**Five-finger powered prosthetic hand, right side**

**Who and why**
- Buyers are makers of forearm prostheses, who fit the hand to a socket made for each wearer.
- Wearers need a dexterous hand for daily life: key grip, three-finger pinch, pointing and fist. They change grips by muscle signal, without help from the other hand.

**Volume**
- 500 a year.

**Size and mass**
- At most 235 mm from socket joint to middle fingertip; palm at most 95 mm wide, thumb aside.
- 520 g with its wrist.

**Performance**
- A finger closes from straight in 1 s.
- Pinch of 9.8 N at thumb and bent fingertips.
- 0.5 kg carried on one straight fingertip.
- A grip holds with the power off.
- 300,000 grips.

**Abuse**
- 8 kg on any one finger, at its middle joint or hooked by its pad.
- 50 N leaned on the thumbnail.
- Knocks from behind on a finger, or sideways on the thumb, must not break a drive.

**Wrist**
- Turned by the wearer's other hand, with at least ten settings a turn.
- Each setting holds 7 N m.

**Fits to**
- Socket spigot: 43 mm across, 12 mm long, held by four radial M2.5 screws 4 mm above its shoulder.
- Supply: 7.4 V two-cell pack in the socket, through a four-pole coaxial plug, thread M8 x 0.75, rated 6 A.
- Muscle sensors stay in the socket; their commands arrive on two data lines.

**Environment**
- Sweat, dust and splashes. No immersion.

**Service**
- A workshop can change a single finger.

**Maker**
- A precision machining shop that also moulds small parts and assembles by hand.
- No heat treatment in house. Moulds open in two halves, with loose cores set by hand.

The designer's answer:

**What 8 kg on one fingertip does**

The pinch is gentle; the abuse load is not. I take an index finger with 33 mm from knuckle to middle joint and the pad 40 mm further on. The tip has to curl with the knuckle, since a motor for every joint won't fit. A coupled tip also multiplies the load. It turns 1.26 times as fast as the knuckle when the finger is straight, so the pad acts on a lever of 33 + 40 + 1.26 x 40 = 123 mm. 78 N there makes 9.6 N m at the knuckle. Everything in the finger follows from that number.

A worm wheel at the knuckle has room for a radius of about 7 mm, so one or two small teeth would carry 1,370 N. A lead screw pulling a link on a crank spreads the load over many turns of thread. With a 13.5 mm crank the arm is 11.2 mm straight, about 13.6 half bent and 9.1 shut. The screw sees 9.6 / 0.0112 = 860 N, and an F6-12M thrust bearing is good for 1,590 N static. The thread is M4 x 0.7. Its lead angle of 3.6° is below the friction angle I count on, so a grip should hold without current or a brake.

The link pulls 4.4 mm beside the screw's axis. I run the brass nut in a bored guide and make it 17.7 mm long, four times that offset. If the rails take half the bending, the 3 mm relief groove sees 860 / 7.07 = 122 MPa of pull and 1,890 / 2.65 = 713 MPa of bending. Ordinary stainless bar would yield. The finger screws are 17-4PH, bought already aged to a yield of 1,000 MPa, because we don't heat-treat.

**Where the motors go**

A 12 mm gearmotor is 32.5 mm long. The index segment has 33 mm between its joints and is about 12 mm wide at the waist, so a motor there leaves no walls. The motors go into the palm. In line with its screw, a drive would run down into the space the thumb needs. I fold it: the motor lies behind the screw, joined by a 16:32 spur pair at 9.6 mm centres. The drive then ends about 65 mm above the socket joint, just over the thumb's base.

Each drive sits in a 7075 housing 13 mm wide. The splay of the fingers brings the drives to a pitch of 17 to 18.5 mm at their feet, and the palm comes out 83 mm wide, about 84 over its ribs.

At 20,000 rpm, a 6.6:1 head and the 2:1 pair move the nut 20,000 / 60 / 13.2 x 0.7 = 17.7 mm/s. The stroke is 17 mm. At the 1 A current limit the screw gets 3.5 x 13.2 = 46 N mm. After thread, gears and guide I count on 107 N at the link, and 75 N at the rated 0.7 A.

For knocks, the drive pin lies in an arc slot of 26° in the finger. A torsion spring at the middle joint holds the slot's end against the pin. A blow from behind folds the finger away and leaves the screw unloaded.

**A thumb that stands in two places**

Key grip wants the thumb beside the palm, pinch wants it opposite. A swivel set by the other hand would be simpler, but the brief rules that help out. So the thumb gets two motors: one swivels it through 90°, one bends it and its coupled tip.

The bend drive repeats the fingers' screw on a smaller scale inside the thumb's frame. Its nut pulls two links anchored on the swivel. A grip presses the screw into its thrust bearing. A 50 N lean on the nail pulls it the other way with up to 540 N; the brass wheel's hub takes that on a steel retainer, at about 18 MPa.

The swivel has a single-start worm and a 36-tooth bronze wheel, also self-locking. A sideways knock would strip it, so a disc spring of 660 N squeezes the wheel between two faces. With friction of 0.15 at 6.8 mm it slips at 2 x 0.15 x 660 x 6.8 = 1.35 N m, above the 0.84 N m that the motor can give.

**Turning the wrist by hand**

A friction joint at 20 mm radius needs 350 N of friction for 7 N m. At a coefficient of 0.15 that is over 2,300 N of clamping, too stiff to turn. I use a sprung key in one of twelve notches, pressed in 2 mm to turn the hand. Its flat bears on about 3.5 mm², so 100 MPa. A split collar clamps the wrist plate, while its groove leaves the adapter's flange free to turn.

**Bones, skins and wires**

One chassis milled from 7075 plate carries fingers, thumb and boards down to the wrist plate, so the covers carry no structural load. Finger segments are sculpted outside and hollow inside, at 4,000 a year in all. Milling them from solid would take many set-ups. I have them investment-cast in A356 with stock on the hinge faces, then mill those, ream the holes and nickel-plate. The segments come in three proximal and two distal lengths.

The back shell is moulded in PC-ABS, with leaning steps so that two mould halves suffice. The hidden palm lining is printed in PA12. Silicone makes the pads, the palm skin, the thumb cover and a pleated bellows at the thumb's root.

Motors, bearings, dowels, most screws and the plug are bought. Each motor has six leads to its own socket on the main board. Finger leads are taped down the chassis and cross no joint. The thumb's leads cross its swivel and bend axes in one slack loop inside the bellows.

Each finger is built complete with its drive, then screwed to the chassis by two M2 screws. Wrist plate, knuckle plate, thumb, boards, palm lining, glove, back shell and wrist collar follow. To change a finger, the workshop opens the wrist, takes off back shell, glove, palm lining and knuckle plate, and pulls one plug.

**Against the brief**

- **Grips:** all four lie within the joints' ranges; the software that changes them by muscle signal isn't in the model yet.
- **Size:** met, 212.5 of 235 mm long and about 84 of 95 mm wide.
- **Mass:** missed. I estimate about 596 g against 520 g. The metal drives and housings are the price of the 8 kg load. I see no cheap way to take out the other 76 g, so before release I must ask the buyer whether a hand of 596 g is acceptable.
- **Closing time:** missed on a low pack. At full motor speed it is 17 / 17.7 = 0.96 s, which leaves only 0.04 s for starting and stopping. Below 0.96 x 7.4 = 7.1 V even that takes over 1 s, so the fingers need a faster motor.
- **Pinch:** to be tested, since the fingers barely reach it at the 1 A limit. The worst bent case is the middle finger fully shut, where the return spring takes 47 N mm: (107 x 9.1 - 47) / 94 = 9.9 N. At rated current the fingers fall short. The faster motor must also be stronger. The thumb gives 149 x 9.5 / 103 = 13.7 N at its weakest, wide open.
- **0.5 kg on a straight fingertip:** met. The return spring takes 25 N mm, which leaves (75 x 11.2 - 25) / 123 = 6.6 N at rated current against 4.9 N.
- **Holding without power:** not shown. Screws and worm lock themselves down to a friction of about 0.055. I count on 0.08 in the coated thread, but PTFE can fall to 0.04, so it must be measured, or the coat changed. Under vibration it is to be tested.
- **8 kg on one finger:** to be tested. The screw is at about 840 of 1,000 MPa, and the straight finger's back stop sees about 90 MPa. The castings therefore arrive in T6; as cast, that would be near yield. Above 62% of the bending the screw yields, so the rails' share must be worked out.
- **50 N on the thumbnail:** met at the thrust face, with 18 MPa on brass that yields above 120; the screw's M2.5 stud must be worked out and the whole thumb tested.
- **Knocks:** to be tested. Grease in the clutch would lower its slip to about 0.9 N m.
- **Wrist:** twelve settings against ten, met. At 7 N m the key's flat sees 100 MPa; its guide in the wrist plate is to be tested.
- **300,000 grips:** to be tested. The return spring goes from 810 MPa with the finger straight to 1,470 MPa with it shut. Its wire breaks at about 2,100 MPa, which leaves little reserve. Its fatigue and the nuts' wear must be calculated before release.
- **Socket fit:** met; the bore is 43 H7 once plated, and 12.5 mm deep for the 12 mm spigot; four M2.5 holes sit 4 mm up.
- **Supply:** met with these motors, at 5.1 A at most through the 6 A plug. Six motors at their limit would draw 6.1 A for about a second. The controller therefore keeps the swivel still while the other five motors run, which caps the draw at 6.1 - 1 = 5.1 A but slows some changes of grip. At rated current the five draw 3.6 A. Faster and stronger finger motors will draw more, so these sums must be redone for them.
- **Splashes:** to be tested, with sweat and dust. The finger joints are open, and sweat would rust blackened return springs. Mine are 17-7PH stainless, age-hardened by an outside firm after winding, because ordinary stainless spring wire would probably take a set with the finger shut. The bearings are 100Cr6 and must become stainless too.
- **Changing a finger:** to be tested. Two screws free the finger, but skin, bellows and thumb cover are glued into one glove, which may have to be cut at the bellows and glued again.

Two more doubts are in the thumb. The bellows' drag on the swivel is unmeasured, and past about 25° of bend the cover's soft mouth brushes the swivel's cap. The drag must be measured and the mouth cut back.

design.py (build123d, millimetres) builds the pieces and their assembly, and ends with product, the parts list, where each made piece names the folder of its shop programs. Its other words: bodies: what moves as one, the first standing still; joins: how the copies of a body hold; joints: a tree, each at 0 in the pose drawn; stops: copies that meet at the end of a range; loops: pins that close a linkage; couples: gears, screws, belts and cables; springs: their two ends; order: each copy with the way it comes from, and how far; show: about six seconds of the product at work; stands: false if it is held, hung or bolted down; mounted: what a wall, door or bench holds; slings: cloth or cord fast to two bodies; bends: pressed aside as the other moves; part_of: the larger machine; yearly: how many are made in a year; spec: the ratings, loads, sizes and flows of such a product; drives: what moves each axis; tools: tool points with their payload; harnesses: wires and cables with their ends, holds and runs, cut to length. Part 1 of 4:

FILE: design.py
"""Five-finger myoelectric right hand: six gearmotors, eleven joints. The palm faces -y, the thumb stands at +x."""

import functools
import math
from bisect import bisect

from build123d import *


# Outlines are lists of corners (a, b) or (a, b, corner radius), or of discs (a, b, radius) that a belt runs round.

# ---- Threads and fits
PITCH = {1.6: 0.35, 2: 0.4, 2.5: 0.45, 3: 0.5, 4: 0.7, 6: 0.5, 8: 0.75}
CLEAR = {1.6: 1.8, 2: 2.2, 2.2: 2.5, 2.5: 2.7, 3: 3.4}
SUNK_HEAD = {1.6: 3, 2: 3.8, 2.5: 4.7}  # ISO 7046
CAP_HEAD = {1.6: (3, 1.5), 2: (3.8, 1.5), 2.5: (4.5, 2)}  # ISO 4762: head, key
BUTTON_HEAD = (5.7, 1.65, 2)  # ISO 7380 M3: across, high, key
PAN_HEAD = {2: (4, 1.6), 2.2: (4.2, 1.8)}  # ISO 7045, ISO 7049
SLOTTED_HEAD = (4.4, 1.1, 0.6)  # across, high, slot
HEX_NUT = {2.5: (5, 2), 3: (5.5, 2.4), 6: (10, 3)}  # across flats, high
E_CLIP = (2.3, 6, 0.6)  # DIN 6799: groove, outside, thick
THREAD_DEPTH = {1.6: 3.6, 2: 4.2, 2.5: 5.6, 3: 7.6}  # blind threads
HINGE_D, LINK_D = 3, 2
RUN, TIGHT = 0.03, 0.02  # reamed over for a bought pin that turns, under for one that is pressed
OVER = 0.03  # on a made piece that is pressed in
PLATING = 0.025  # nickel; plated pieces are drawn without it
SIDE_PLAY = 0.15  # on each side of a plated hinge, between milled faces; the coats take 0.05 of it
LEAD_IN, PIN_LEAD_IN = 0.3, 0.2
SEAM = 0.1  # between covers
FAR = 150

# ---- Wrist
WRIST_TOP = 28
ADAPTER_R, ADAPTER_LIP_Z, ADAPTER_LIP = 24, 14, 0.8
SOCKET_BORE, SOCKET_DEPTH = 43.01 + 2 * PLATING, 12.5  # 43 H7 once plated, for the spigot of the forearm socket
SOCKET_SCREW, SOCKET_SCREW_Z, SOCKET_SCREW_TURN = 2.5, 4, 42
COLLAR_R, COLLAR_Z, COLLAR_CONE_Z, COLLAR_LIP_Z = 27, 15, 23, 26.2
COLLAR_TURN, COLLAR_GAP, COLLAR_PLAY = -37, 0.4, 0.3
COLLAR_SCREW_R, COLLAR_SCREW_Z, COLLAR_SCREW_SEAT, COLLAR_RECESS = 23.6, 20, 7, 5
JOINT_Z, FLANGE_R, FLANGE_LOW, FLANGE_HIGH, FLANGE_CONE, NECK_R = 21, 21, 17, 23.2, 0.7, 18.5  # the collar grips the plate, and the adapter's flange turns in its groove
SPIGOT_D, SPIGOT_Z, WRIST_PLAY = 34, (15, 19), 0.15  # the coats take 0.1 of the play
FLANGE_PLAY = 0.3  # end play before plating, so that the tightened collar leaves the adapter free to turn
DECK_Z, DECK_T, DECK_POCKET = 30, 3.5, 31.5  # top of the wrist plate
KEY_TURN, KEY_Z, KEY_HEAD, KEY_HEAD_T, KEY_CORNER, KEY_SEAT_R = 29, 20.2, 6, 1.6, 1, 26.7
KEY_PIN, KEY_FLATS, KEY_TRAVEL, KEY_TIP_R = 4.7, 3.2, 2, 13.7
KEY_PLAY, KEY_HOLE = 0.06, 5.1  # only the wrist plate guides the key; it passes clear through the collar
KEY_SPRING, KEY_SPRING_R, KEY_SPRING_BORE = (0.4, 5.8, 2.5, 8.3), 22.1, 6.2  # wire, outside, active coils, free length
CROWN_R, CROWN_H, CROWN_PLAY, NOTCHES = 19.4, 3.3, 0.2, 12  # the adapter's notched rim: a flat of the key bears squarely on 3.5 mm2, with 100 MPa at 7 N m
NOTCH_W = KEY_FLATS + KEY_PLAY + 2 * PLATING
PLUG = [(0, DECK_T), (4, DECK_T), (4, 0), (6, 0), (6, -3), (4.5, -3), (4.5, -8), (3.5, -8), (3.5, -12), (2.5, -12), (2.5, -16), (1.2, -16), (1.2, -20), (0, -20)]
PLUG_FLATS, PLUG_THREAD = 10, 8
FOOT_SCREWS = [(x, y) for x in (-9.5, 9.5) for y in (-3.4, 6.75)]

# ---- Palm: z, x from, x to, front, back, fullness in front, fullness behind
PALM = [
    (24, -24, 24, -24, 24, 2, 2),
    (28, -24, 24, -24, 24, 2, 2),
    (32, -24.5, 25.5, -23.7, 23.7, 2.1, 2.1),
    (40, -30.5, 32, -22, 23, 2.8, 2.7),
    (48, -35.5, 36.5, -20.5, 22.5, 3.4, 3.1),
    (58, -38, 39, -19, 22, 4, 3.4),
    (77, -40, 41, -17.5, 21, 4.6, 3.6),
    (100, -41.5, 41.5, -16.5, 20, 5, 4),
    (118, -41.5, 41.5, -16, 18.7, 5, 4.3),
    (134, -41, 41, -16, 16.5, 5, 4.3),
]
PALM_WIDEST_Y, PALM_STEP = -4, 2.75
WALL, LINING = 1.5, 2.9  # depth of the outer covers, and of what lies under them
KNUCKLE_BULGE = (1.2, 6.5, 13, 7)  # high, wide, long, below the knuckle
THUMB_BALL = (20, 58, 1.4, 23, 24)  # x, z, high, half wide, half long
BACK_EDGE = [(1.1, FAR), (1.1, 92, 12), (11, 80, 16), (11, 40, 11.5), (40, 40), (40, FAR)]  # y, z
SCALLOP = [(-43, 115), (-39.5, 119.8), (-33, 123), (-24.5, 123.3), (-18, 125.8), (-11.5, 127.7), (-1, 127.2), (10, 129.8), (17, 128.3), (23, 126.4), (31, 127.7), (38, 125.8), (43, 120.5)]
RIM_H, SHELL_DRAFT = 1.8, 0.7
SHUT_OFF = 4  # lean of the faces on which a mould's halves shut
SKIN_EDGE = [(-43, 94), (-20, 98), (0, 100.4), (20, 101.4), (43, 101.8)]
LEDGE = [(-43, 104), (-37, 101.8), (-28, 101.8), (-10, 105), (10, 107), (28, 105.4), (36, 105.8), (43, 108.5)]
LEDGE_FRONT, LEDGE_SLOPE = -16, 7
PAD_FACE = [(-45, -0.6), (-24.5, -0.6), (-17, 1.4), (15.5, 1.4), (23, -0.6), (45, -0.6)]  # x, y of the knuckle plate's facets
PAD_T, PAD_HALF = 1.6, 39.6
PLATE_SEAM, PLATE_STEP = [(-43, 116), (-21, 116), (-1, 117.6), (19, 118.6), (43, 119)], 0.3  # the facets stand proud below this line
RAIL_SLOT, RAIL_SLOT_FRONT = 4.85, -13.8
ROOT_GAP, ROOT_GAP_Z, ROOT_GAP_BACK, ROOT_GAP_R = 7.85, -6.5, 10, 5.5  # round each finger's root
POST_X, POST_HALF, POST_SCREWS_Z = -0.8, 2.4, (112.6, 120)
RIM_LUG_Z, RIM_LUG_T = 117.2, 2.8
CORNER_SCREWS = [(36, 114.4), (-37.4, 111.2)]
CORNER_BOSS, CORNER_PILOT, CORNER_PILOT_DEPTH = 3.6, 1.3, 6
HEEL_SCREW_Y, HEEL_POST = 15.6, (2.2, 13.3, 19, 68)  # half width, front, back, top
HEEL_PILOT, HEEL_PILOT_DEPTH, HEEL_RECESS, HEEL_RIB = 1.75, 7.5, 4.6, (15.2, 44)  # y and z from which the post's rib runs out; it clears the pins of the supply socket
SKIN_LIP, SKIN_LIP_TOP, LINING_EDGE_Y = 2.2, 66, 8.5
SKIN_STUDS = [(90, 0), (90, 180), (82.5, 8), (72, 166), (93, 235), (95, 270), (96, 305)]  # z, turn
SKIN_STUD_D, SKIN_STUD_BARB, SKIN_STUD_HEAD = 3, 0.5, 1.2
RIB_R, RIB_SUNK, RIB_Z, RIB_PITCH, RIB_START = 1.45, 0.35, 88.5, 4.05, 170
RIBS = [(38.5, 9.6), (38.5, 9.9), (10.5, 10), (2, 10.5), (-3.5, 11), (-7.5, 11), (-10.5, 10), (-13.5, 9), (-16, 7), (-18, 5)]  # end, rise
BUTTON_Z, BUTTON_HALF, BUTTON_PROUD = 98.5, (7, 10), 0.3
BUTTON_FLANGE, BUTTON_FLANGE_T, BUTTON_PIP = 1.2, 0.7, 4
BUTTON_LEG, BUTTON_LEGS = 1.8, (8, 16.8)  # four legs on the board hold the flange against the shell, and the middle flexes onto the switch
BUTTON_MOUND = (0, BUTTON_Z, 0.7, 12, 15)
LINING_SCREWS = [(18.6, 90), (-19.1, 88), (-17.5, 58.5)]
WELL_D, WELL_BORE, WELL_FLOOR = 6.2, 4.3, 1.5
THUMB_GATE = [(-1.2, 79, 19), (-1.2, 38, 10), (6, 31), (6, 20), (60, 20), (60, 79)]  # opening of the palm shell

# ---- Fingers: knuckle x, y, z, splay, proximal length, distal length
FINGERS = {
    "index": (29.3, 2, 124, 3, 33, 48),
    "middle": (9.7, 4, 126.5, 0, 38, 48),
    "ring": (-11.3, 4, 124, -3, 33, 48),
    "little": (-31.3, 2, 121, -5, 28, 35),
}
OPEN_SIDE = {"index": (-1, 2), "middle": (-1, 1), "ring": (-1, 1), "little": (-2, 1)}  # the outer fingers' gaps run out at the side
KNUCKLE_RANGE, MIDDLE_RANGE, FINGER_STROKE = 78, 90, (-17, 0)
# In a finger's frame the knuckle's axis is x; points are (y, z).
CRANK_R, CRANK_ANGLE, FOLD_ANGLE = 13.5, 36, 26
MIDDLE_Y = -3  # middle joint
BAR_ROOT, BAR_TIP = (3.5, 6.3), (-6, 2.5)  # from the knuckle, from the middle joint
LINK_Y, EYE_Z, NUT_PIN_Z = -11.3, -5, -12
SCREW_Y, DRIVE_Z = -6.9, -45
BAR_T, BAR_END_R, BAR_X, LUG_HALF, LUG_R = 1.21, 2.1, 1.8, 1.7, 2.3
BAR_EYE = LINK_D + 0.05 + 2 * PLATING  # in the distal segment: 2.05 once plated
PIN_HEAD_D, PIN_HEAD_T, PIN_HEAD_EDGE = 3.4, 0.95, 0.5
BAR_HOLLOW = (5.2, 0.35, 4)  # from the eye, from the centre line, radius
HOUSING_HALF, BARREL_R, HOUSING_BACK, HEAD_Z, STOP_Z = 4.6, 3.3, 9, -11.5, 1
RAIL_FRONT, RAIL_BACK, RAIL_GAP, RAIL_TOP = -10, -3.5, 5.5, (-12, -4)
GUIDE_D, COLLAR_ROOM, HEAD_SCREW_Z, BLOCK_SCREW_X = 7, (6.8, 0.8), -8.3, 4.3
SLIDER_PLAY, SLIDER_FRONT, SLIDER_FLOOR, SLIDER_TOP = 0.08, -13.4, -2.3, 2.8  # heights from its pin
SLIDER_Z, SLIDER_TONGUE_Z, SLIDER_THREAD_Z, SLIDER_BORE = -14.9, -7, -5, 4.2
SLIDER_RELIEF = (3.8, -2.5, 1.25)  # x, y, radius: clears the rails' lips
EYE_W, EYE_R, EYE_TONGUE, EYE_SHOULDER = 3, 2.1, 2, 4
LINK_HALF, LINK_R, LINK_FORK, LINK_BACK = 2.5, (2.2, 2.45), 3.2, 1.2
BUSH_OD, BUSH_L, BUSH_FLANGE, BUSH_FLANGE_T = 4.5, 2.5, 6, 0.4
BUSH_BORE = HINGE_D + RUN  # pressing closes it, so the reamer goes through each pair again at the bench
PROXIMAL_FULL = (5, 3)
CHEEK_X, CHEEK_R, CHEEK_ROOM = 5.12, 4.2, (-4.5, 5.2, 4.5)  # inner face, boss, and the barrel's room: front, back, top
STOP_Y, STOP_PAD = 5, (5.3, 7.8, -2.5)  # where the back stop's lands begin, and the pads that widen them (front, back, foot): 16 mm2, and 90 MPa with 8 kg on the fingertip
CRANK_D, CRANK_BOSS = 2.5, 3  # the hardened pin bears 650 MPa with 8 kg on a pad
CRANK_SLOT = CRANK_D + SEAM + 2 * PLATING
CORE_HALF, CORE_FRONT, CORE_BACK = 3.85, -9.5, [(CHEEK_ROOM[1], 5), (4.4, 14)]
HEAD_ROOM = (4.3, -3.2)  # half width and back of the channel for the pin heads
FRONT_WINDOW = [(4.8, -10), (4.8, 9), (3.2, 11.5), (3.2, 14.6, 0.8)]  # half, x and z
BACK_WINDOW = [(3.25, -10), (3.25, 2.6), (4, 3.6), (4, 6.5), (3.25, 8), (3.25, 13.5, 0.8)]
SCOOP_HALF, SCOOP_DEPTH, SCOOP_Y = 5.2, 12, -6
EAR_R, EAR_IN, EAR_X, EAR_ROOT = 3, 4.5, 5.7, 3.2
CHEEK_LAND, LUG_LAND = 3.2, 5  # how far the knuckle's cheeks and the bars' lug are milled
# Distal segment, from the middle joint: z, half width, front, back
DISTAL = {
    48: [(2, 6.7, -10, 5.3), (12, 6.4, -11.2, 4), (22, 5.9, -13.3, 1.9), (30, 6.1, -15.7, 0.1), (40, 5.6, -19.3, -7), (48, 5, -21.5, -12)],
    35: [(2, 6.7, -10, 5.3), (10, 6.4, -11, 4), (17, 5.8, -12.4, 2.3), (23, 5.8, -14, 0.7), (29, 5.3, -15.8, -4), (35, 4.8, -17.3, -8)],
}
DISTAL_FULL, DISTAL_DOME, NAIL_LINE, NAIL_Z = (2.6, 2.6), 6, 0.9, 6.6
PAD_BASE = [(8, 3.9), (-2, 4.4), (-14, 11.2)]
ROOT_HALF, ROOT_BACK, ROOT_TOP, SPRING_GAP, SPRING_ROOM = EAR_IN - SIDE_PLAY, 3.5, 9, 3.25, 3.85
SPINE_COVER, SPINE_KEY = 3.2, 2.2  # silicone over the spine, and the holes that key it
NAIL_WALL, NAIL_HOLLOW_Z = 1.4, 10.5  # the nail is cast hollow, to keep the fingertip light
GRIP_DOT, GRIP_SUNK, GRIP_PITCH = 0.8, 0.5, 2.2
SPRING_WIRE, SPRING_R, SPRING_COILS, SPRING_PITCH, SPRING_LEG, SPRING_PRELOAD = 0.65, 3.3, 8, 0.67, 7, 110  # 20 N mm and 810 MPa open, 37 N mm and 1470 MPa shut; it holds the open finger out to about 2 g
SPRING_HOLE, SPRING_HOLE_DEPTH, SPRING_LEAN, ARBOR_D = 1, 4, 10, 5.2
FINGER_PIN_L, THUMB_PIN_L, PIN_D, PIN_CHAMFER = 2 * (EAR_X + SEAM), 15.4, 2.95, 0.15
PLATED_BORE = HINGE_D + RUN  # 2.98 under its nickel, which is the joint's hard face

# ---- Screw drive of fingers and thumb: z along the screw from the motor's seat, the motor toward +y
MODULE, FINGER_TEETH, THUMB_TEETH, BACKLASH = 0.4, (16, 32), (20, 28), 0.04  # pinion, wheel
CENTRES = MODULE * sum(FINGER_TEETH) / 2
GEAR_W = 2.4
BLOCK_T, BLOCK_HALF, BLOCK_FRONT = 4.2, 6.5, -6.3
BEARING_D, BEARING_W = 8, 3
FINGER_BEARING, THUMB_BEARING = (4, 5, 7.2), (3, 4.4, 6.6)  # bore, inner ring, shield; the journal slides in it, so it takes no thrust
FINGER_THRUST = (6, 12, 4.5)  # F6-12M, 1590 N static: 8 kg on a pad pull the screw with up to 870 N
THUMB_THRUST = (3, 8, 3.5)  # F3-8M, 590 N static
THRUST_WASHER, THRUST_POCKET, THRUST_WEB, END_PLAY = 1, (8.2, 3.7), 0.9, 0.1
FINGER_WEB, FINGER_WEB_BORE, WEB_BORE = 1, 5.5, 5
FINGER_COLLAR = 6.4  # bears on the housing's web when the finger is pushed shut: 32 MPa with 8 kg on the middle joint
THUMB_BLOCK_T = THRUST_POCKET[1] + THRUST_WEB + BEARING_W
RETAINER_T, RETAINER_R, RETAINER_EAR, RETAINER_SCREWS = 0.91, 5.3, 2.4, [(3.7, 4.5), (-3.7, -4.5)]
RETAINER_Z = -THUMB_BLOCK_T - RETAINER_T
FINGER_HUB, THUMB_HUB = FINGER_THRUST[0] - 0.01, 8
GEAR_Z = -BLOCK_T - FINGER_THRUST[2] - END_PLAY - GEAR_W
LEAD_D, LEAD_RELIEF = 4, (3, 1.6)
LEAD_CREST, LEAD_UNDER = 3.96, 0.1  # its pitch diameter is cut so much under size: 0.06 for the coat and 0.04 to run
FINGER_STUD, THUMB_STUD, STUD_FLAT, STUD_END = 3, 2.5, 0.25, 0.7  # threads, depth of the flat, length past the nut
FINGER_LEAD = (30.5, FINGER_WEB + BEARING_W - BLOCK_T, -BLOCK_T - THRUST_WASHER, FINGER_COLLAR, FINGER_BEARING[0], FINGER_STUD)  # z of top, collar and the wheel's shoulder; collar, journal and stud across
THUMB_LEAD = (19.6, THUMB_THRUST[2] - THRUST_POCKET[1], RETAINER_Z - END_PLAY, LEAD_CREST, THUMB_BEARING[0], THUMB_STUD)
LEAD_COLLAR = 1
SHAFT_D, SHAFT_FLAT = 3, 1  # the flat's distance from the axis
MOTOR_D, MOTOR_PILOT, MOTOR_PILOT_H, MOTOR_SCREW_X, MOTOR_THREAD = 12, 4, 0.8, 4.75, 3.8
MOTOR_CAN, ENCODER_L, FINGER_HEAD_L, THUMB_HEAD_L = 20, 3.5, 9, 11.5
FINGER_RATIO, THUMB_RATIO, SWIVEL_RATIO = 6.6, 12, 25  # planetary heads
MOTOR_SHAFT_L, MOTOR_SHAFT_IN, MOTOR_SCREW_RECESS = 11.3, 4, (3.2, 0.6)
OUTLET_R, OUTLET_TURN, OUTLET_D = 7.1, 48, 2.4  # where the six leads leave the encoder

# ---- Chassis and boards
CHASSIS_FRONT, CHASSIS_LOW, CHASSIS_SIDE, CHASSIS_BACK = 3, 7.5, 14, 16  # y of its faces
RIB_FRONT, RIB_FOOT, RIB_TOP = 9, 80, 108
CHASSIS_T, CHASSIS_STEP_X, CHASSIS_STEP_Z, CORNER_R = 3, 18.5, 68, 2.1
FOOT_HALF, FOOT_FRONT, FOOT_TOP, FOOT_GAP = 13.3, -6.5, 36.5, 6
NECK_HALF, NECK_BACK = 17, 10.5  # two thick bands carry the hand's bending down to the feet
CHASSIS = [
    (-FOOT_HALF, DECK_Z), (FOOT_HALF, DECK_Z), (FOOT_HALF, 36.5, 2), (23, 36.5, 3), (28.5, 44, 3), (28.5, 68), (33.8, 70), (34.2, 80),
    (33.4, 118.4, 1.5), (18, 119, 2), (15, 121, 2), (1.6, 121, 2), (1.6, 123.5, 0.4), (-3.2, 123.5, 0.4), (-3.2, 118.7, 2), (-19, 118, 2),
    (-23, 116.2, 2), (-34.9, 115.3, 1.5), (-30.8, 67), (-26.5, 65), (-26.5, 48, 4), (-19, 36.5, 3), (-FOOT_HALF, 36.5, 2),
]
CHASSIS_WINDOW = [(FOOT_GAP, 33, 2), (FOOT_GAP, 41, 4), (11, 49, 4), (11, 62.5, 2)]  # half
CRADLE_PLAY, GEAR_ROOM, BRIDGE_RIM = 0.05, 1.2, 1.4
BOARD_Y, BOARD_T, BOARD_BOSS, PLUG_ROOM = 12.3, 1, 4.6, (13, 73)
MAIN_BOARD = [(-17, 35, 2), (17, 35, 2), (28, 47, 3), (30.5, 65, 1.5), (-30, 65, 1.5), (-27, 47, 3)]  # x, z
MAIN_BOARD_SCREWS = [(-24, 52), (24.5, 50), (-14.5, 39.5)]
BUTTON_BOARD = (12, 80.5, 110)  # wide, from, to
BUTTON_BOARD_Y, BUTTON_BOARD_T, BUTTON_BED_Y, BUTTON_BED_PLAY, SWITCH_H, SWITCH_GAP = 14.4, 0.8, 14, 0.55, 2.1, 0.15
BUTTON_BOARD_SCREWS, BUTTON_SOCKET_Z, BUTTON_PLUG_HALF, BUTTON_PLUG_Y = [(0, 92), (0, 107)], 84, 3, 15
SOCKETS = {"wrist": ("J1", (0, 41)), "index": ("J2", (19.4, 61.5)), "middle": ("J3", (9.2, 61.5)), "ring": ("J4", (-9.2, 61.5)), "little": ("J5", (-19.4, 61.5)),
           "thumb": ("J6", (5.5, 58.5)), "swivel": ("J7", (-5.5, 58.5)), "button": ("J8", (0, 61.5))}
VOLTS, MOTOR_AMPS, LIMIT_AMPS, LOGIC_AMPS = 7.4, 0.7, 1, 0.1
PEAK_AMPS = 5 * LIMIT_AMPS + LOGIC_AMPS  # the controller keeps the swivel still while the other five motors run
WRIST_LEADS = [*[("VBAT", "red", round(PEAK_AMPS / 3, 1)), ("GND", "black", round(PEAK_AMPS / 3, 1))] * 3, ("TX", "white", 0.01), ("RX", "yellow", 0.01)]  # net, colour, amps
BUNDLE_R, LEAD_TAPE_X = 1.2, {"index": 21.5, "middle": 8.5, "ring": -11, "little": -25}
WRIST_LOOP = [[-1, -10, 36], [-9, -14, 37], [-12, -8, 39.5], [-5, -2, 39.5]]  # slack in the heel, to plug the board in before it is screwed down
LEAD_LENGTHS = {"wrist": [58], "button": [14], "index": [33, 12], "middle": [32, 14], "ring": [32, 12], "little": [33, 11], "swivel": [28], "thumb": [37, 36, 32]}  # free, from hold to hold
BUTTON_LEADS = {"+3V3": "red", "GND": "black", "BUTTON": "white", "LAMP": "green"}

# ---- Thumb swivel: x and y from its axis, z from the floor
SWIVEL_AT, SWIVEL_RANGE = (22, -22), 90
WORM_MODULE, WORM_TEETH, WORM_PITCH_D, WORM_L, WORM_BACKLASH = 0.5, 36, 9, 6, 0.08
WORM_CENTRES = (WORM_MODULE * WORM_TEETH + WORM_PITCH_D) / 2
WORM_LEAD = math.pi * WORM_MODULE
WORM_ANGLE = math.degrees(math.atan(WORM_MODULE / WORM_PITCH_D))
WORM_Z, WORM_WHEEL_W, WORM_WHEEL_R, WORM_FACE, WORM_ROOM = 48, 4, 9.75, 3.2, 5.5
WORM_JOURNAL_L, WORM_HUB, WORM_HUB_L = 2.6, 5, 2  # the worm runs on two round journals of its own
WORM_SOCKET, WORM_SOCKET_PLAY, WORM_CHIP_ROOM = 4.2, 0.08, 1  # the motor's shaft floats in it, and bears no side load
WORM_CHEEK = WORM_L / 2 + BUSH_FLANGE_T + 0.05
WORM_END_PLAY = 0.2  # in all, between its bush and its sleeve
WORM_END = -WORM_L / 2 - WORM_HUB_L
WORM_WALL = WORM_END - WORM_JOURNAL_L - SEAM  # room to lay the worm in before its journal enters the bush
BASE_X, BASE_Z, BASE_ARM_TOP, BASE_TOP = (-10.9, 7.5), 37.5, 40.5, 59.2
BASE_SPINE_Y, BASE_WALL_Y, BASE_ARM_R, BASE_CHEEK_R, BASE_CORNER = 19, 8.5, 4, 3.4, (3.5, 4.5)
BASE_FILLET, BASE_CHEEK_ROOT, BASE_THREAD = 3.2, 4, 7
BASE_SCREWS, CAP_SCREWS = [(0.6, 40), (0.6, 56.3)], [(-9.3, 13.5), (5.2, 22)]
CAP_T, MOTOR_PLATE_T, MOTOR_PLATE_SCREW, MOTOR_PLATE_EAR = 2.66, 1.52, (8.5, 8), 2.7
WORM_SLEEVE_D, WORM_SPIGOT = 7, 0.6  # the far bush is pressed through the sleeve's seat
FACE_SCREW_SINK = 3.6  # ISO 15065
CLUTCH_D, CLUTCH_FLATS, CLUTCH_FLANGE, CLUTCH_FLANGE_T, FRICTION_T = 6, 4.8, 16, 1.7, 1.21
CLUTCH_RECESS = (11, 0.3)  # the wheel bears outside it, at a mean radius of 6.8 on both faces
DISC_SPRING, CLUTCH_SQUEEZE = (12.5, 6.2, 0.7, 1), 0.225  # outside, inside, thick, free height; 660 N, so it slips at 1.35 N m, or 0.9 if grease gets in
SWIVEL_Z = WORM_Z + WORM_WHEEL_W / 2 + CLUTCH_FLANGE_T
SWIVEL_TOP = BASE_TOP - BUSH_FLANGE_T - 0.1
SWIVEL_ARM_TOP, SWIVEL_PIN_Z, SWIVEL_HUB_R, SWIVEL_EYE_R, SWIVEL_STEP = 58, 54.8, 5, 3.3, 14
STOP_PIN_R, STOP_PIN_TURN, STOP_SLOT, SWIVEL_TAIL_R, CAP_R = 7.2, 200, 3.1, 2.4, 11  # a pin in the swivel's tail runs in a slot of the cap, 0.3 clear of each flank
CAP_TIE = (1, 9.5)

# ---- Thumb: x along its hinges, y toward the nail, z along it; points are (y, z)
THUMB_AT, THUMB_LEAN, THUMB_RANGE = (37.6, -26, 52), 35, (-15, 35)
TIP_RANGE, THUMB_STROKE = (-15, 37), (-2.8, 7.5)
THUMB_HINGE, THUMB_ANCHOR = (6, 3), (-5.8, 0.5)
TIP_HINGE, TIP_CRANK = (-6.2, 65.8), (11.4, -3.2)  # the crank from the tip's hinge
THUMB_SCREW_Y, THUMB_DRIVE_Z, THUMB_PIN_Z, THUMB_SLOT = 5.5, 21.7, 45.8, (-2.9, 7.6)
FRAME_IN, FRAME_OUT, TIP_EAR_R, FRAME_EYE_R = 6.2, 7.6, 3.3, 3.6
TIE_HOLE, TIE_HOLE_D = (-8.2, 18.2), 2.7  # for the tie of the motor's leads
FRAME_PAD_Y, FRAME_NAIL_Y, FRAME_SHOULDER = -8.6, 9.3, (2.2, 56)
SPACER_SCREWS, SPACER_BOSS, SPACER_Z = {-1: (-4.2, 60.5), 1: (-7.2, 58.6)}, 1.5, (57.1, 63.2)  # by side
THUMB_NUT = (6, -18, -9, 2.8, 4.2)  # across, foot, end of its thread, top, bore
PULL_D, PULL_SLOT, PULL_END_R, PULL_HOLLOW = 2.5, 2.6, 2.5, (9, 1, 14)
DOWELS = {"Eye pin": (LINK_D, 6), "Bar pin": (LINK_D, 6), "Tip pin": (LINK_D, 8), "Swivel pin": (LINK_D, 10), "Crank pin": (CRANK_D, 14), "Stop pin": (PULL_D, 10), "Pull pin": (PULL_D, 18),
          "Knuckle pin": (HINGE_D, 14), "Thumb hinge pin": (HINGE_D, 16)}
TIP_LINK_HALF, TIP_LINK_R, TIP_LINK_FORK = 4.5, (2.5, 2.8), 3.6
TIP_LAND, TIP_RELIEF = 2.1, 0.3  # the link's room is milled so far before its pin, and cast wider beyond
SLEEVE, SLEEVE_R, SLEEVE_WALL, SLEEVE_Z = (22, 24), 5.5, 1.2, (31, 60)
SLEEVE_SCREW, SLEEVE_BOSS = (-0.6, 44), 4
THUMB_TIP = [(-8, 8.3, -4, 15), (0, 8.8, -4.8, 14.8), (5, 9, -4.8, 13.9), (13, 8.8, -2.9, 13), (20, 8.2, 0.7, 13.1), (28, 6.6, 6.5, 14.4)]
THUMB_TIP_FULL, THUMB_TIP_DOME = (2.8, 4.5), 5.5
THUMB_PAD = [(-10, 5), (9.3, 5, 4), (12.2, 32), (-10, 32)]
THUMB_SPINE, THUMB_SPINE_HALF = [(-1, 3), (11.8, 3), (11.8, 22), (7, 22, 2), (0.5, 12, 3)], 3
THUMB_KEYS, THUMB_KEY = [(5, 9), (7, 16)], 3.5
# Thumb cover: centre, half height, half width, turn of its mouth from -y toward +x, lean, fullness
COVER = [
    ((35.4, -27.6, 54.3), 19.7, 15, 66, 14, 2.1),
    ((41, -26.8, 58.2), 20.2, 14.8, 77, 18, 2.2),
    ((46.8, -26.2, 64), 18.6, 14.3, 86, 25, 2.5),
    ((51.9, -26, 71.8), 15.6, 13.3, 90, 38, 3.1),
    ((55.9, -26, 78), 13.7, 12.8, 90, 49, 3.6),
    ((59.2, -26, 82.8), 13.3, 12.6, 90, 90 - THUMB_LEAN, 3.8),
]
COVER_WALL, COVER_STRETCH, COVER_LIP = 1.4, 0.3, 1.2
COVER_SEAM = (0.8, 0.15, 36)  # the mould's seam down the nail side: wide, high, top
# Bellows, every 45 degrees from its hidden side over the top: z and turn of its rim on the palm, height of the first fold, arch, depth of the pleats, spread of the middle one, radius of the folds.
# The hidden side opens with the swivel: its pleats hold 43 mm of wall, for a span of 39 in the pinch and 41 at most
BOOT = [
    (54, 363, 1, 0, 6.2, 0, 0.8),
    (70, 341, 0.2, -0.7, 5.3, -0.3, 0.7),
    (77.8, 300, 0.4, -0.4, 3, 0.3, 0.65),
    (70, 278, 2.5, 6, 3.6, 0.6, 1.3),
    (54, 270, 2.6, 6.8, 4.6, 1.8, 1.7),
    (38, 281, 2.8, 5.2, 4.4, 1.7, 1.7),
    (31.3, 316, 2.6, 2.3, 3.7, 0.8, 1.3),
    (37.5, 349, 1.8, 1, 5.9, 0.2, 1),
]
PLEATS, BOOT_WALL = 3, 0.7
BOOT_APEX, BOOT_ROOT, BOOT_LAP = (20, 24, 71), 2.2, 2.5  # its root lines the skin's conical opening, its cuff lies in the cover

X, Y, Z = Vector(1, 0, 0), Vector(0, 1, 0), Vector(0, 0, 1)
CUT, KEEP = Mode.SUBTRACT, Mode.INTERSECT
CRANK = (-CRANK_R * math.cos(math.radians(CRANK_ANGLE)), CRANK_R * math.sin(math.radians(CRANK_ANGLE)))
LINK_FOOT = (LINK_Y, EYE_Z)
THUMB_PIN = (THUMB_SCREW_Y, THUMB_PIN_Z)
TIP_PIN = (TIP_HINGE[0] + TIP_CRANK[0], TIP_HINGE[1] + TIP_CRANK[1])

# ---- Frames
KNUCKLE = {name: Pos(*f[:3]) * Rot(0, f[3], 0) for name, f in FINGERS.items()}
MIDDLE = {name: KNUCKLE[name] * Pos(0, MIDDLE_Y, f[4]) for name, f in FINGERS.items()}
THUMB = Pos(*THUMB_AT) * Rot(0, THUMB_LEAN, 0) * Rot(0, 0, -90)
TIP = THUMB * Pos(0, *TIP_HINGE)
DRIVE = {**{name: at * Pos(0, SCREW_Y, DRIVE_Z) for name, at in KNUCKLE.items()}, "thumb": THUMB * Pos(0, THUMB_SCREW_Y, THUMB_DRIVE_Z) * Rot(0, 0, 180)}
SWIVEL = Pos(*SWIVEL_AT, 0)
WORM = SWIVEL * Pos(0, WORM_CENTRES, WORM_Z) * Rot(0, 90, 0)
WORM_MOTOR = WORM * Pos(0, 0, BASE_X[0] - MOTOR_PLATE_T)
COLLAR = Rot(0, 0, COLLAR_TURN)
ACROSS, TO_BACK, TO_PALM, FLIP = Rot(0, 90, 0), Rot(-90, 0, 0), Rot(90, 0, 0), Rot(180, 0, 0)  # z to +x, +y, -y, -z
KEY = Pos(0, 0, KEY_Z) * Rot(0, 0, KEY_TURN) * ACROSS


# ---- Sketch and feature helpers
def spot(frame, x=0, y=0, z=0):
    return (frame * Pos(x, y, z)).position


def polar(r, degrees):
    return r * math.cos(math.radians(degrees)), r * math.sin(math.radians(degrees))


def side(x=0):
    """Sketch plane for (y, z); it extrudes toward +x."""
    return Plane.YZ.offset(x)


def front(y=0):
    """Sketch plane for (x, z); it extrudes toward -y."""
    return Plane.XZ.offset(-y)


def level(z=0):
    return Plane.XY.offset(z)


def sheet(edges):
    face = Face(Wire(edges))
    return face if face.normal_at().Z > 0 else -face


def belt(discs):
    """The face inside a belt that runs anticlockwise round discs; a negative radius presses in from outside."""
    runs = []
    for (ax, ay, ar), (bx, by, br) in zip(discs, discs[1:] + discs[:1]):
        heading = math.atan2(by - ay, bx - ax) + math.asin((ar - br) / math.hypot(bx - ax, by - ay))
        out = Vector(math.sin(heading), -math.cos(heading))
        runs.append((Vector(ax, ay) + out * ar, Vector(bx, by) + out * br))
    edges = []
    for (a, b), (c, _) in zip(runs, runs[1:] + runs[:1]):
        edges.append(Edge.make_line(a, b))
        if (c - b).length > 1e-6:
            edges.append(Edge.make_tangent_arc(b, b - a, c))
    return sheet(edges)


def profile(corners):
    """A polygon, rounded at the corners that give a radius."""
    discs = []
    for k, corner in enumerate(corners):
        at = Vector(*corner[:2])
        a, b = ((Vector(*corners[i % len(corners)][:2]) - at).normalized() for i in (k - 1, k + 1))
        r = corner[2] if len(corner) > 2 else 0
        centre = at + (a + b).normalized() * (r / math.sin(math.acos(a.dot(b)) / 2)) if r else at
        discs.append((centre.X, centre.Y, math.copysign(r, b.cross(a).Z)))
    return belt(discs)


def both_sides(half):
    return [*half, *[(-c[0], *c[1:]) for c in reversed(half)]]


def panel(a0, a1, b0, b1, r=0):
    return profile([(a0, b0, r), (a1, b0, r), (a1, b1, r), (a0, b1, r)])


def disc(a, b, r):
    return sheet([Edge.make_circle(r, Plane((a, b, 0)))])


def under(curve, shift=0, floor=0):
    """The face between a smooth curve and a floor."""
    top = [Vector(a, b + shift) for a, b in curve]
    corners = [top[-1], Vector(top[-1].X, floor), Vector(top[0].X, floor), top[0]]
    return sheet([Edge.make_spline(top), *(Edge.make_line(p, q) for p, q in zip(corners, corners[1:]))])


def through(plane, face):
    """A sketch drawn through everything, as a tool."""
    return Solid.extrude(plane.offset(-FAR) * face, plane.z_dir * 2 * FAR)


def common(first, *others):
    for other in others:
        found = first.intersect(other)
        first = Compound(list(found.solids()))
    return first


def drill(at, along, d, depth, mouth=0, blind=False):
    """A hole from a face, countersunk to the mouth's diameter; a blind one ends in the drill's point."""
    rim = [(mouth / 2, 0), (d / 2, (mouth - d) / 2)] if mouth else [(d / 2, 0)]
    section = Plane.XZ * profile([(0, 0), *rim, (d / 2, depth), (0, depth + 0.3 * d * blind)])
    add(Plane(at, z_dir=along) * Solid.revolve(section, 360, Axis.Z), mode=CUT)


def pin_seat(at, along, d, depth):
    """A tight hole with a lead-in, for a dowel."""
    drill(at, along, d - TIGHT, depth, d + 2 * PIN_LEAD_IN)


def tap(at, along, d, depth):
    """A blind thread, with its core hole two pitches deeper."""
    drill(at, along, d, depth)
    drill(at, along, d - PITCH[d], depth + 2 * PITCH[d], blind=True)


def d_bore(d=SHAFT_D, flat=SHAFT_FLAT, play=0.02):
    r, flat = (d + play) / 2, flat + play / 2
    half = math.sqrt(r * r - flat * flat)
    return sheet([Edge.make_three_point_arc((-half, flat), (0, -r), (half, flat)), Edge.make_line((half, flat), (-half, flat))])


def teeth(module, count, backlash):
    """An involute wheel of 20 degrees, with a tooth on +x."""
    pitch, angle = module * count / 2, math.radians(20)
    base, root, tip = pitch * math.cos(angle), pitch - 1.25 * module, pitch + module
    involute = lambda r: math.tan(a := math.acos(min(base / r, 1))) - a
    half = lambda r: math.degrees((math.pi * module / 2 - backlash) / (2 * pitch) + involute(pitch) - involute(r))
    edges, low = [], max(base, root)
    for k in range(count):
        at = lambda r, way, tooth=k: polar(r, 360 * tooth / count + way * half(r))
        for way in (-1, 1):
            edges.append(Edge.make_three_point_arc(at(low, way), at(pitch, way), at(tip, way)))
            if low > root:
                edges.append(Edge.make_line(at(root, way), at(low, way)))
        edges += [Edge.make_line(at(tip, -1), at(tip, 1)), Edge.make_line(at(root, 1), at(root, -1, k + 1))]
    return sheet(edges)


# ---- Sculpted bodies
def blend(rows, z):
    """The row at z, on curves that pass through the given rows and never overshoot them."""
    k = min(max(bisect([r[0] for r in rows], z) - 1, 0), len(rows) - 2)
    h = rows[k + 1][0] - rows[k][0]
    t, row = (z - rows[k][0]) / h, []
    for c in range(1, len(rows[0])):
        before, here, after = ((rows[i + 1][c] - rows[i][c]) / (rows[i + 1][0] - rows[i][0]) for i in (max(k - 1, 0), k, min(k + 1, len(rows) - 2)))
        p, q = (2 * here * s / (here + s) if here * s > 0 else 0 for s in (before, after))
        row.append((1 + 2 * t) * (1 - t) ** 2 * rows[k][c] + t * (1 - t) ** 2 * h * p + t * t * (3 - 2 * t) * rows[k + 1][c] + t * t * (t - 1) * h * q)
    return row


def round_blend(rows, turn):
    """The row at a turn, on waves that pass through eight rows spaced round a circle."""
    weights = [sum(polar(1 / 8, wave * (turn - 45 * k))[0] for wave in range(-3, 5)) for k in range(8)]
    return [sum(w * value for w, value in zip(weights, column)) for column in zip(*rows)]


def oval(turn, full):
    c, s = polar(1, turn)
    r = (abs(c) ** full + abs(s) ** full) ** (-1 / full)
    return r * c, r * s


def sunk(surface, z, turn, depth):
    """The point of the section at z that lies depth under a surface."""
    at = surface(z, turn)
    normal = (surface(z, turn + 0.5) - surface(z, turn - 0.5)).cross(surface(z + 0.5, turn) - surface(z - 0.5, turn)).normalized()
    return at - Vector(normal.X, normal.Y, 0) * (depth / (1 - normal.Z**2))


def lofted(surface, stations, depth=0, count=12):
    """A solid through sections of surface(z, turn); turns of 0 to 180 degrees are its back."""
    sections = []
    for z in stations:
        ring = [sunk(surface, z, 180 * k / count, depth) if depth else surface(z, 180 * k / count) for k in range(2 * count)]
        halves = []
        for points, way in ((ring[: count + 1], 1), (ring[count:] + ring[:1], -1)):
            ends = [Y * way * (points[1] - points[0]).length, -Y * way * (points[-1] - points[-2]).length]
            halves.append(Edge.make_spline(points, ends, parameters=list(range(count + 1)), scale=False))
        sections.append(Wire(halves))
    return Solid.make_loft(sections)


def mound(x, z, at_x, at_z, high, wide, long):
    return high * math.exp(-math.hypot((x - at_x) / wide, (z - at_z) / long) ** 5)


def palm_surface(z, turn):
    x0, x1, y0, y1, full_front, full_back = blend(PALM, z)
    back = turn % 360 < 180
    c, s = oval(turn, full_back if back else full_front)
    x, y = (x0 + x1) / 2 + c * (x1 - x0) / 2, PALM_WIDEST_Y + abs(s) * ((y1 if back else y0) - PALM_WIDEST_Y)
    high, wide, long, below = KNUCKLE_BULGE
    bulge = sum(high * math.exp(-(((x - f[0]) / wide) ** 2) - ((z - f[2] + below) / long) ** 2) for f in FINGERS.values())
    return Vector(x, y + (bulge + mound(x, z, *BUTTON_MOUND) if back else -mound(x, z, *THUMB_BALL)) * s * s, z)


@functools.cache
def palm_body(depth=0):
    steps = round((PALM[-1][0] - PALM[0][0]) / PALM_STEP)
    return lofted(palm_surface, [PALM[0][0] + k * PALM_STEP for k in range(steps + 1)], depth, 36)


def palm_turn(z, x):
    """Where the palm's front passes x."""
    low, high = 180, 360
    for _ in range(20):
        low, high = ((low + high) / 2, high) if palm_surface(z, (low + high) / 2).X < x else (low, (low + high) / 2)
    return low


def limb_surface(rows, full, dome=0):
    def surface(z, turn):
        half, y0, y1 = blend(rows, z)
        closing = math.sqrt(max(1 - (max(z - rows[-1][0] + dome, 0) / dome) ** 2, 0)) if dome else 1
        c, s = oval(turn, full[turn % 360 < 180])
        return Vector(c * half * closing, (y0 + y1) / 2 + s * (y1 - y0) / 2 * closing, z)

    return surface


def limb_body(rows, full, dome=0):
    start, end = rows[0][0], rows[-1][0] - dome
    steps = round((end - start) / 2)
    stations = [start + (end - start) * k / steps for k in range(steps + 1)]
    return lofted(limb_surface(rows, full, dome), stations + [end + polar(dome, a)[1] for a in (17, 34, 51, 68, 84) if dome])


def cover_ring(centre, high, wide, turn, lean, full, depth=0):
    """Points round a section of the thumb's cover."""
    across = Vector(*polar(1, turn))
    up = Z * math.cos(math.radians(lean)) - across.cross(Z) * math.sin(math.radians(lean))
    return [Vector(centre) + across * c * (wide - depth) + up * s * (high - depth) for c, s in (oval(15 * k, full) for k in range(24))]


def tangents(ring):
    return [(b - a) / 2 for a, b in zip([ring[-1], *ring[:-1]], [*ring[1:], ring[0]])]


def hoop(ring):
    ends = tangents(ring)[::12]
    return Wire([Edge.make_spline(half, ends[::way], parameters=list(range(13)), scale=False) for half, way in ((ring[:13], 1), (ring[12:] + ring[:1], -1))])


@functools.cache
def cover_body(depth=0):
    body = Solid.make_loft([hoop(cover_ring(*ring, depth * (1.5 if ring is COVER[-1] else 1))) for ring in COVER])
    return body if depth else body.fillet(COVER_LIP, body.faces().filter_by(GeomType.PLANE).sort_by(Axis.Z)[-1].edges())


def pleat_line(rim, cuff, round_rim, across, proud, arch, deep, spread, bend):
    """Centres and radii of the folds on one line along the bellows, from its root to its cuff; a valley's radius is negative."""
    rise = (rim - Vector(BOOT_APEX)).normalized()
    folds = [(rim - rise * BOOT_ROOT, 0), (rim + rise * (proud - bend) + rise.cross(round_rim).normalized() * bend, bend)]
    first = folds[1][0] + across.cross(cuff - rim).normalized() * bend
    chord = cuff - first
    out = across.cross(chord).normalized() * arch
    for k in range(1, 2 * PLEATS):
        t, r = k / (2 * PLEATS) - polar(spread / chord.length, 180 * k / PLEATS)[1], bend * (-1) ** k
        folds.append((first + chord * t + out * 4 * t * (1 - t) + (chord + out * (3 - 6 * t)).cross(across).normalized() * (deep * (k % 2) + r), r))
    return [*folds, (cuff, 0)]


def fold(before, own, after, axis, lift):
    """Five points round a fold, from flank to flank, lifted off the middle of the wall."""
    normals = []
    for (a, p), (b, q) in ((before, own), (own, after)):
        out = axis.normalized().cross(b - a)
        normals.append(out.normalized().rotate(Axis((0, 0, 0), axis), -math.degrees(math.asin((p - q) / out.length))))
    way = -math.copysign(1, own[1])
    turn = way * (way * normals[0].get_signed_angle(normals[1], axis.normalized()) % 360)
    return [own[0] + normals[0].rotate(Axis((0, 0, 0), axis), turn * k / 4) * (own[1] + lift) for k in range(5)]


@functools.cache
def boot_rings(face):
    """Rings of points on the bellows' outside (face 1) or inside (-1): up through the skin, round the folds and into the cover."""
    rows, lift = [round_blend(BOOT, 15 * k) for k in range(24)], face * BOOT_WALL / 2
    rims, cuffs = [palm_surface(*row[:2]) for row in rows], cover_ring(*COVER[0], COVER_WALL + BOOT_WALL / 2)
    lines = [pleat_line(rim, cuff, p, p + q * 3, *row[2:]) for rim, cuff, p, q, row in zip(rims, cuffs, tangents(rims), tangents(cuffs), rows)]
    rings = [[line[0][0] + p.cross(rim - line[0][0]).normalized() * lift for line, rim, p in zip(lines, rims, tangents(rims))]]
    for k in range(2 * PLEATS):
        rings += zip(*(fold(*line[k : k + 3], axis, lift) for line, axis in zip(lines, tangents([line[k + 1][0] for line in lines]))))
    ends = []
    for cuff, b, c, q, last in zip(cuffs, *(cover_ring(*ring, COVER_WALL + BOOT_WALL / 2) for ring in COVER[1:3]), tangents(cuffs), rings[-1]):
        tuck = (b * 9 - cuff * 8 - c).normalized()
        flank, lap = q.cross(cuff - last).normalized(), q.cross(tuck).normalized()
        ends.append((cuff + (flank + lap) * lift / (1 + flank.dot(lap)), cuff + tuck * BOOT_LAP + lap * lift))
    return [*rings, *zip(*ends)]


def boot_wall(face):
    """Its faces, and the two hoops that end it."""
    hoops = [hoop(ring) for ring in boot_rings(face)]
    folds, flanks = [hoops[k : k + 5] for k in range(1, 10 * PLEATS, 5)], [hoops[k : k + 2] for k in range(0, len(hoops), 5)]
    return [skin for band in (*folds, *flanks, hoops[-2:]) for skin in Shell.make_loft(band).faces()], (hoops[0], hoops[-1])


def boot_cone(y, face):
    """A section of the cone that the bellows' root lies on."""
    apex = Vector(BOOT_APEX)
    return hoop([apex + (at - apex) * ((y - apex.Y) / (at.Y - apex.Y)) for at in boot_rings(face)[1]])


def back_zone(grow=0):
    """What the back shell covers."""
    edge = profile(BACK_EDGE)
    return through(side(), sheet(edge.outer_wire().offset_2d(grow, Kind.INTERSECTION).edges()) if grow else edge)


def over_ledge(shift=0):
    """All above the ledge in which the palm's front ends."""
    slope = math.tan(math.radians(LEDGE_SLOPE))
    return Solid.extrude(front(2 * LEDGE_FRONT) * under(LEDGE, shift + LEDGE_FRONT * slope, FAR), Vector(0, 1, slope) * FAR)


def before_pads(shift=0):
    """All in front of the knuckle plate's facets."""
    line = [(x, y + shift) for x, y in PAD_FACE]
    return through(level(), profile([*line, (line[-1][0], -FAR), (line[0][0], -FAR)]))

def palm_rib(number):
    """A half-round bead with round ends, from the palm's outer edge across its front."""
    end, rise = RIBS[number]
    x0, x1 = PALM[-1][1:3]
    height = lambda x: RIB_Z - number * RIB_PITCH + rise * (1 - ((x1 - x) / (x1 - x0)) ** 2)
    last = palm_turn(height(end), end)
    path = Edge.make_spline([palm_surface(height(palm_surface(height(end), t).X), t) for t in (RIB_START + (last - RIB_START) * k / 24 for k in range(25))])
    steps, tip = round(path.length / 3), RIB_R / path.length

    def section(at, size):
        out = (path % at).cross(Z).normalized()
        up = out.cross(path % at)
        arch = [path @ at + up * a + out * (b - RIB_SUNK) for a, b in (polar(RIB_R * size, 30 * k) for k in range(7))]
        return Wire([Edge.make_spline(arch, [out, -out], parameters=list(range(7))), Edge.make_line(arch[-1], arch[0])])

    nose = [(tip * (1 - c), s) for c, s in (polar(1, a) for a in (8, 35, 62, 90))]
    runs = [nose, [(tip + (1 - 2 * tip) * k / steps, 1) for k in range(steps + 1)], [(1 - at, size) for at, size in reversed(nose)]]
    skins = [face for run in runs for face in Shell.make_loft([section(*s) for s in run]).faces()]
    return Solid(Shell([*skins, Face(section(*runs[0][0])), Face(section(*runs[-1][-1]))]))


def grip_dots(surface, top, rows, spread, columns):
    """The dots on a pad, in staggered rows."""
    centres = [sunk(surface, top - r * GRIP_PITCH, 270 + (k - (columns - 1 - r % 2) / 2) * spread, GRIP_SUNK) for r in range(rows) for k in range(columns - r % 2)]
    return Compound([Pos(at) * Rot(0, 0, 90) * Solid.make_sphere(GRIP_DOT) for at in centres])


# ---- Wrist
ADAPTER_OUTSIDE = [(ADAPTER_R - LEAD_IN, 0), (ADAPTER_R, LEAD_IN), (ADAPTER_R, ADAPTER_LIP_Z), (COLLAR_R, ADAPTER_LIP_Z), (COLLAR_R, ADAPTER_LIP_Z + ADAPTER_LIP),
                   (NECK_R, ADAPTER_LIP_Z + ADAPTER_LIP), (NECK_R, FLANGE_LOW - FLANGE_CONE), (FLANGE_R, FLANGE_LOW), (FLANGE_R, JOINT_Z)]
ADAPTER_INSIDE = [(CROWN_R, JOINT_Z), (CROWN_R, JOINT_Z - CROWN_H), (SPIGOT_D / 2 + LEAD_IN, JOINT_Z - CROWN_H), (SPIGOT_D / 2, JOINT_Z - CROWN_H - LEAD_IN),
                  (SPIGOT_D / 2, SOCKET_DEPTH), (SOCKET_BORE / 2, SOCKET_DEPTH), (SOCKET_BORE / 2, 0.5), (SOCKET_BORE / 2 + 0.5, 0)]
SOCKET_SCREWS = [Vector(*polar(1, SOCKET_SCREW_TURN + 90 * k)) for k in range(4)]


def make_wrist_adapter():
    with BuildPart() as adapter:
        with BuildSketch(Plane.XZ):
            Polygon(*ADAPTER_OUTSIDE, *ADAPTER_INSIDE, align=None)
        revolve(axis=Axis.Z)
        with BuildSketch(level(JOINT_Z)):
            with PolarLocations(FLANGE_R, NOTCHES, KEY_TURN):
                Rectangle(2 * (FLANGE_R - NECK_R), NOTCH_W)
        extrude(amount=-CROWN_H, mode=CUT)
        for way in SOCKET_SCREWS:
            drill(way * ADAPTER_R + Z * SOCKET_SCREW_Z, -way, SOCKET_SCREW, ADAPTER_R - NECK_R)
    return adapter.part


def wrist_plate_section():
    spigot, step, (foot, shoulder), floor = (SPIGOT_D - WRIST_PLAY) / 2, CROWN_R - CROWN_PLAY, SPIGOT_Z, DECK_Z - DECK_T
    return [(PLUG_THREAD / 2, floor), (DECK_POCKET / 2, floor), (DECK_POCKET / 2, foot), (spigot - LEAD_IN, foot), (spigot, foot + LEAD_IN), (spigot, shoulder), (step, shoulder), (step, JOINT_Z),
            (FLANGE_R, JOINT_Z), (FLANGE_R, FLANGE_HIGH), (NECK_R, FLANGE_HIGH + FLANGE_CONE), (NECK_R, DECK_Z - LEAD_IN), (NECK_R - LEAD_IN, DECK_Z), (PLUG_THREAD / 2, DECK_Z)]


def key_shank(play=0):
    """Round, with two upright flats."""
    with BuildSketch() as section:
        Circle((KEY_PIN + play) / 2)
        Rectangle(FAR, KEY_FLATS + play, mode=KEEP)
    return section.sketch.face()


def make_wrist_plate():
    with BuildPart() as plate:
        with BuildSketch(Plane.XZ):
            Polygon(*wrist_plate_section(), align=None)
        revolve(axis=Axis.Z)
        extrude(KEY * key_shank(KEY_PLAY), COLLAR_R, mode=CUT)
        with Locations(*FOOT_SCREWS):
            Hole(CLEAR[3] / 2, FAR)
        with Locations((0, HEEL_SCREW_Y)):
            Hole(CLEAR[2.2] / 2, FAR)
            Hole(HEEL_RECESS / 2, DECK_Z - DECK_T)
    return plate.part


def collar_section():
    bore, groove = NECK_R + COLLAR_PLAY, FLANGE_R + COLLAR_PLAY
    cone = lambda r: FLANGE_CONE * (FLANGE_R - r) / (FLANGE_R - NECK_R)
    return [(bore, COLLAR_Z), (COLLAR_R - LEAD_IN, COLLAR_Z), (COLLAR_R, COLLAR_Z + LEAD_IN), (COLLAR_R, COLLAR_CONE_Z), (ADAPTER_R, WRIST_TOP), (groove, WRIST_TOP), (groove, COLLAR_LIP_Z), (NECK_R, COLLAR_LIP_Z),
            (NECK_R, FLANGE_HIGH + FLANGE_CONE), (groove, FLANGE_HIGH + cone(groove)), (groove, FLANGE_LOW - FLANGE_PLAY - cone(groove)), (bore, FLANGE_LOW - FLANGE_PLAY - cone(bore))]


KEY_WAY = Vector(*polar(1, KEY_TURN - COLLAR_TURN))


def make_back_collar():
    with BuildPart() as collar:
        with BuildSketch(Plane.XZ):
            Polygon(*collar_section(), align=None)
        revolve(axis=Axis.Z)
        split(bisect_by=front(COLLAR_GAP / 2), keep=Keep.BOTTOM)
        for x in (-COLLAR_SCREW_R, COLLAR_SCREW_R):
            drill((x, 0, COLLAR_SCREW_Z), Y, CLEAR[2.5], COLLAR_R)
            drill((x, COLLAR_SCREW_SEAT, COLLAR_SCREW_Z), Y, COLLAR_RECESS, COLLAR_R)
        with BuildSketch(Plane(KEY_WAY * (KEY_SEAT_R - KEY_TRAVEL) + Z * KEY_Z, x_dir=Z, z_dir=KEY_WAY)):
            RectangleRounded(KEY_HEAD + 4 * SEAM, KEY_HEAD + 4 * SEAM, KEY_CORNER + 2 * SEAM)
        extrude(amount=KEY_HEAD, mode=CUT)
        drill(KEY_WAY * KEY_SPRING_R + Z * KEY_Z, KEY_WAY, KEY_SPRING_BORE, KEY_HEAD)
        drill(Z * KEY_Z, KEY_WAY, KEY_HOLE, COLLAR_R)
    return collar.part


def make_front_collar():
    with BuildPart() as collar:
        with BuildSketch(Plane.XZ):
            Polygon(*collar_section(), align=None)
        revolve(axis=Axis.Z)
        split(bisect_by=front(-COLLAR_GAP / 2), keep=Keep.TOP)
        for x in (-COLLAR_SCREW_R, COLLAR_SCREW_R):
            tap((x, -COLLAR_GAP / 2, COLLAR_SCREW_Z), -Y, 2.5, THREAD_DEPTH[2.5])
    return collar.part


KEY_CLIP_R = math.sqrt(DECK_POCKET**2 - E_CLIP[1] ** 2) / 2
KEY_GATE_X, KEY_GATE_END = KEY_Z - JOINT_Z - CROWN_PLAY, FLANGE_R + KEY_TRAVEL + CROWN_PLAY


def index_key_section():
    """z is the distance from the wrist's axis."""
    r, groove, clip = KEY_PIN / 2, E_CLIP[0] / 2, KEY_CLIP_R - E_CLIP[2]
    return [(0, KEY_TIP_R), (r - LEAD_IN, KEY_TIP_R), (r, KEY_TIP_R + LEAD_IN), (r, clip), (groove, clip), (groove, KEY_CLIP_R + SEAM / 2), (r, KEY_CLIP_R + SEAM / 2), (r, KEY_SEAT_R), (0, KEY_SEAT_R)]


def make_index_key():
    """Its flats lie in a notch of the adapter; pressed in, the gate in its underside lets the notched rim pass."""
    half = KEY_FLATS / 2
    gate = both_sides([(half - PIN_LEAD_IN, FLANGE_R), (KEY_PIN, FLANGE_R - PIN_LEAD_IN - KEY_PIN + half), (KEY_PIN, KEY_GATE_END)])
    with BuildPart() as key:
        with BuildSketch(Plane.XZ):
            Polygon(*index_key_section(), align=None)
        revolve(axis=Axis.Z)
        for way in (-1, 1):
            extrude(front(way * half) * panel(-KEY_PIN, KEY_PIN, 0, KEY_GATE_END), -way * KEY_PIN, mode=CUT)
        extrude(side(KEY_GATE_X) * profile(gate), KEY_PIN, mode=CUT)
        with BuildSketch(level(KEY_SEAT_R)):
            RectangleRounded(KEY_HEAD, KEY_HEAD, KEY_CORNER)
        extrude(amount=KEY_HEAD_T)
    return key.part


def make_key_spring():
    wire, outside = KEY_SPRING[:2]
    with BuildPart() as spring:
        extrude(disc(0, 0, outside / 2), KEY_SEAT_R - KEY_SPRING_R)
        Hole(outside / 2 - wire)
    return spring.part


# ---- Covers of the palm
def shell_top():
    """All below the back shell's upper edge, which has the mould's draft."""
    slope = math.tan(math.radians(SHELL_DRAFT))
    return Solid.extrude(front() * under(SCALLOP, -RIM_H - SEAM / 2), Vector(0, 1, -slope) * FAR)


def button_opening(grow=0):
    return Pos(0, BUTTON_Z) * sheet([Edge.make_ellipse(BUTTON_HALF[0] + grow, BUTTON_HALF[1] + grow)])


def heel_relief():
    """The room for the skin behind the heel post; it widens toward the back"""
    half, _, post_back, _ = HEEL_POST
    floor = front(post_back) * panel(-half - WALL, half + WALL, DECK_Z - WALL, BACK_EDGE[3][1] - SEAM)
    return Solid.extrude_taper(floor, Y * CHASSIS_BACK, -SHUT_OFF)


def back_shell_moulding():
    half, post_front, _, post_top = HEEL_POST
    boss_y = PAD_FACE[0][1] + PAD_T
    with BuildPart() as fittings:
        for x, z in CORNER_SCREWS:  # bosses, each tied to the side wall by a rib
            with BuildSketch(front(boss_y)):
                with Locations((x, z)):
                    Circle(CORNER_BOSS / 2)
                with Locations((x + math.copysign(CORNER_BOSS, x), z)):
                    Rectangle(2 * CORNER_BOSS, WALL)
            extrude(amount=-CHASSIS_BACK, taper=-SHELL_DRAFT)
        for wide, y, top in ((half, post_front, DECK_Z + HEEL_PILOT_DEPTH + WALL), (WALL / 2, HEEL_RIB[0], post_top)):
            extrude(front(y) * panel(-wide, wide, DECK_Z, top), -CHASSIS_BACK, taper=-SHELL_DRAFT)
        extrude(side() * profile([HEEL_RIB, (palm_surface(post_top, 90).Y - WALL / 2, post_top), (0, post_top + WALL), (0, HEEL_RIB[1])]), half, both=True, mode=CUT)
        add(heel_relief(), mode=CUT)
        split(bisect_by=level(DECK_Z))
        add(palm_body(WALL / 2), mode=KEEP)
    with BuildPart() as shell:
        add(palm_body())
        add(back_zone(), mode=KEEP)
        add(shell_top(), mode=KEEP)
        add(palm_body(WALL), mode=CUT)
        add(fittings.part)
        extrude(front() * button_opening(), -FAR, mode=CUT)
        for x, z in CORNER_SCREWS:
            drill((x, boss_y, z), Y, CORNER_PILOT, CORNER_PILOT_DEPTH)
    return shell.part


def make_back_shell():
    with BuildPart() as shell:
        add(back_shell_moulding())
        drill((0, HEEL_SCREW_Y, DECK_Z), Z, HEEL_PILOT, HEEL_PILOT_DEPTH, blind=True)
    return shell.part
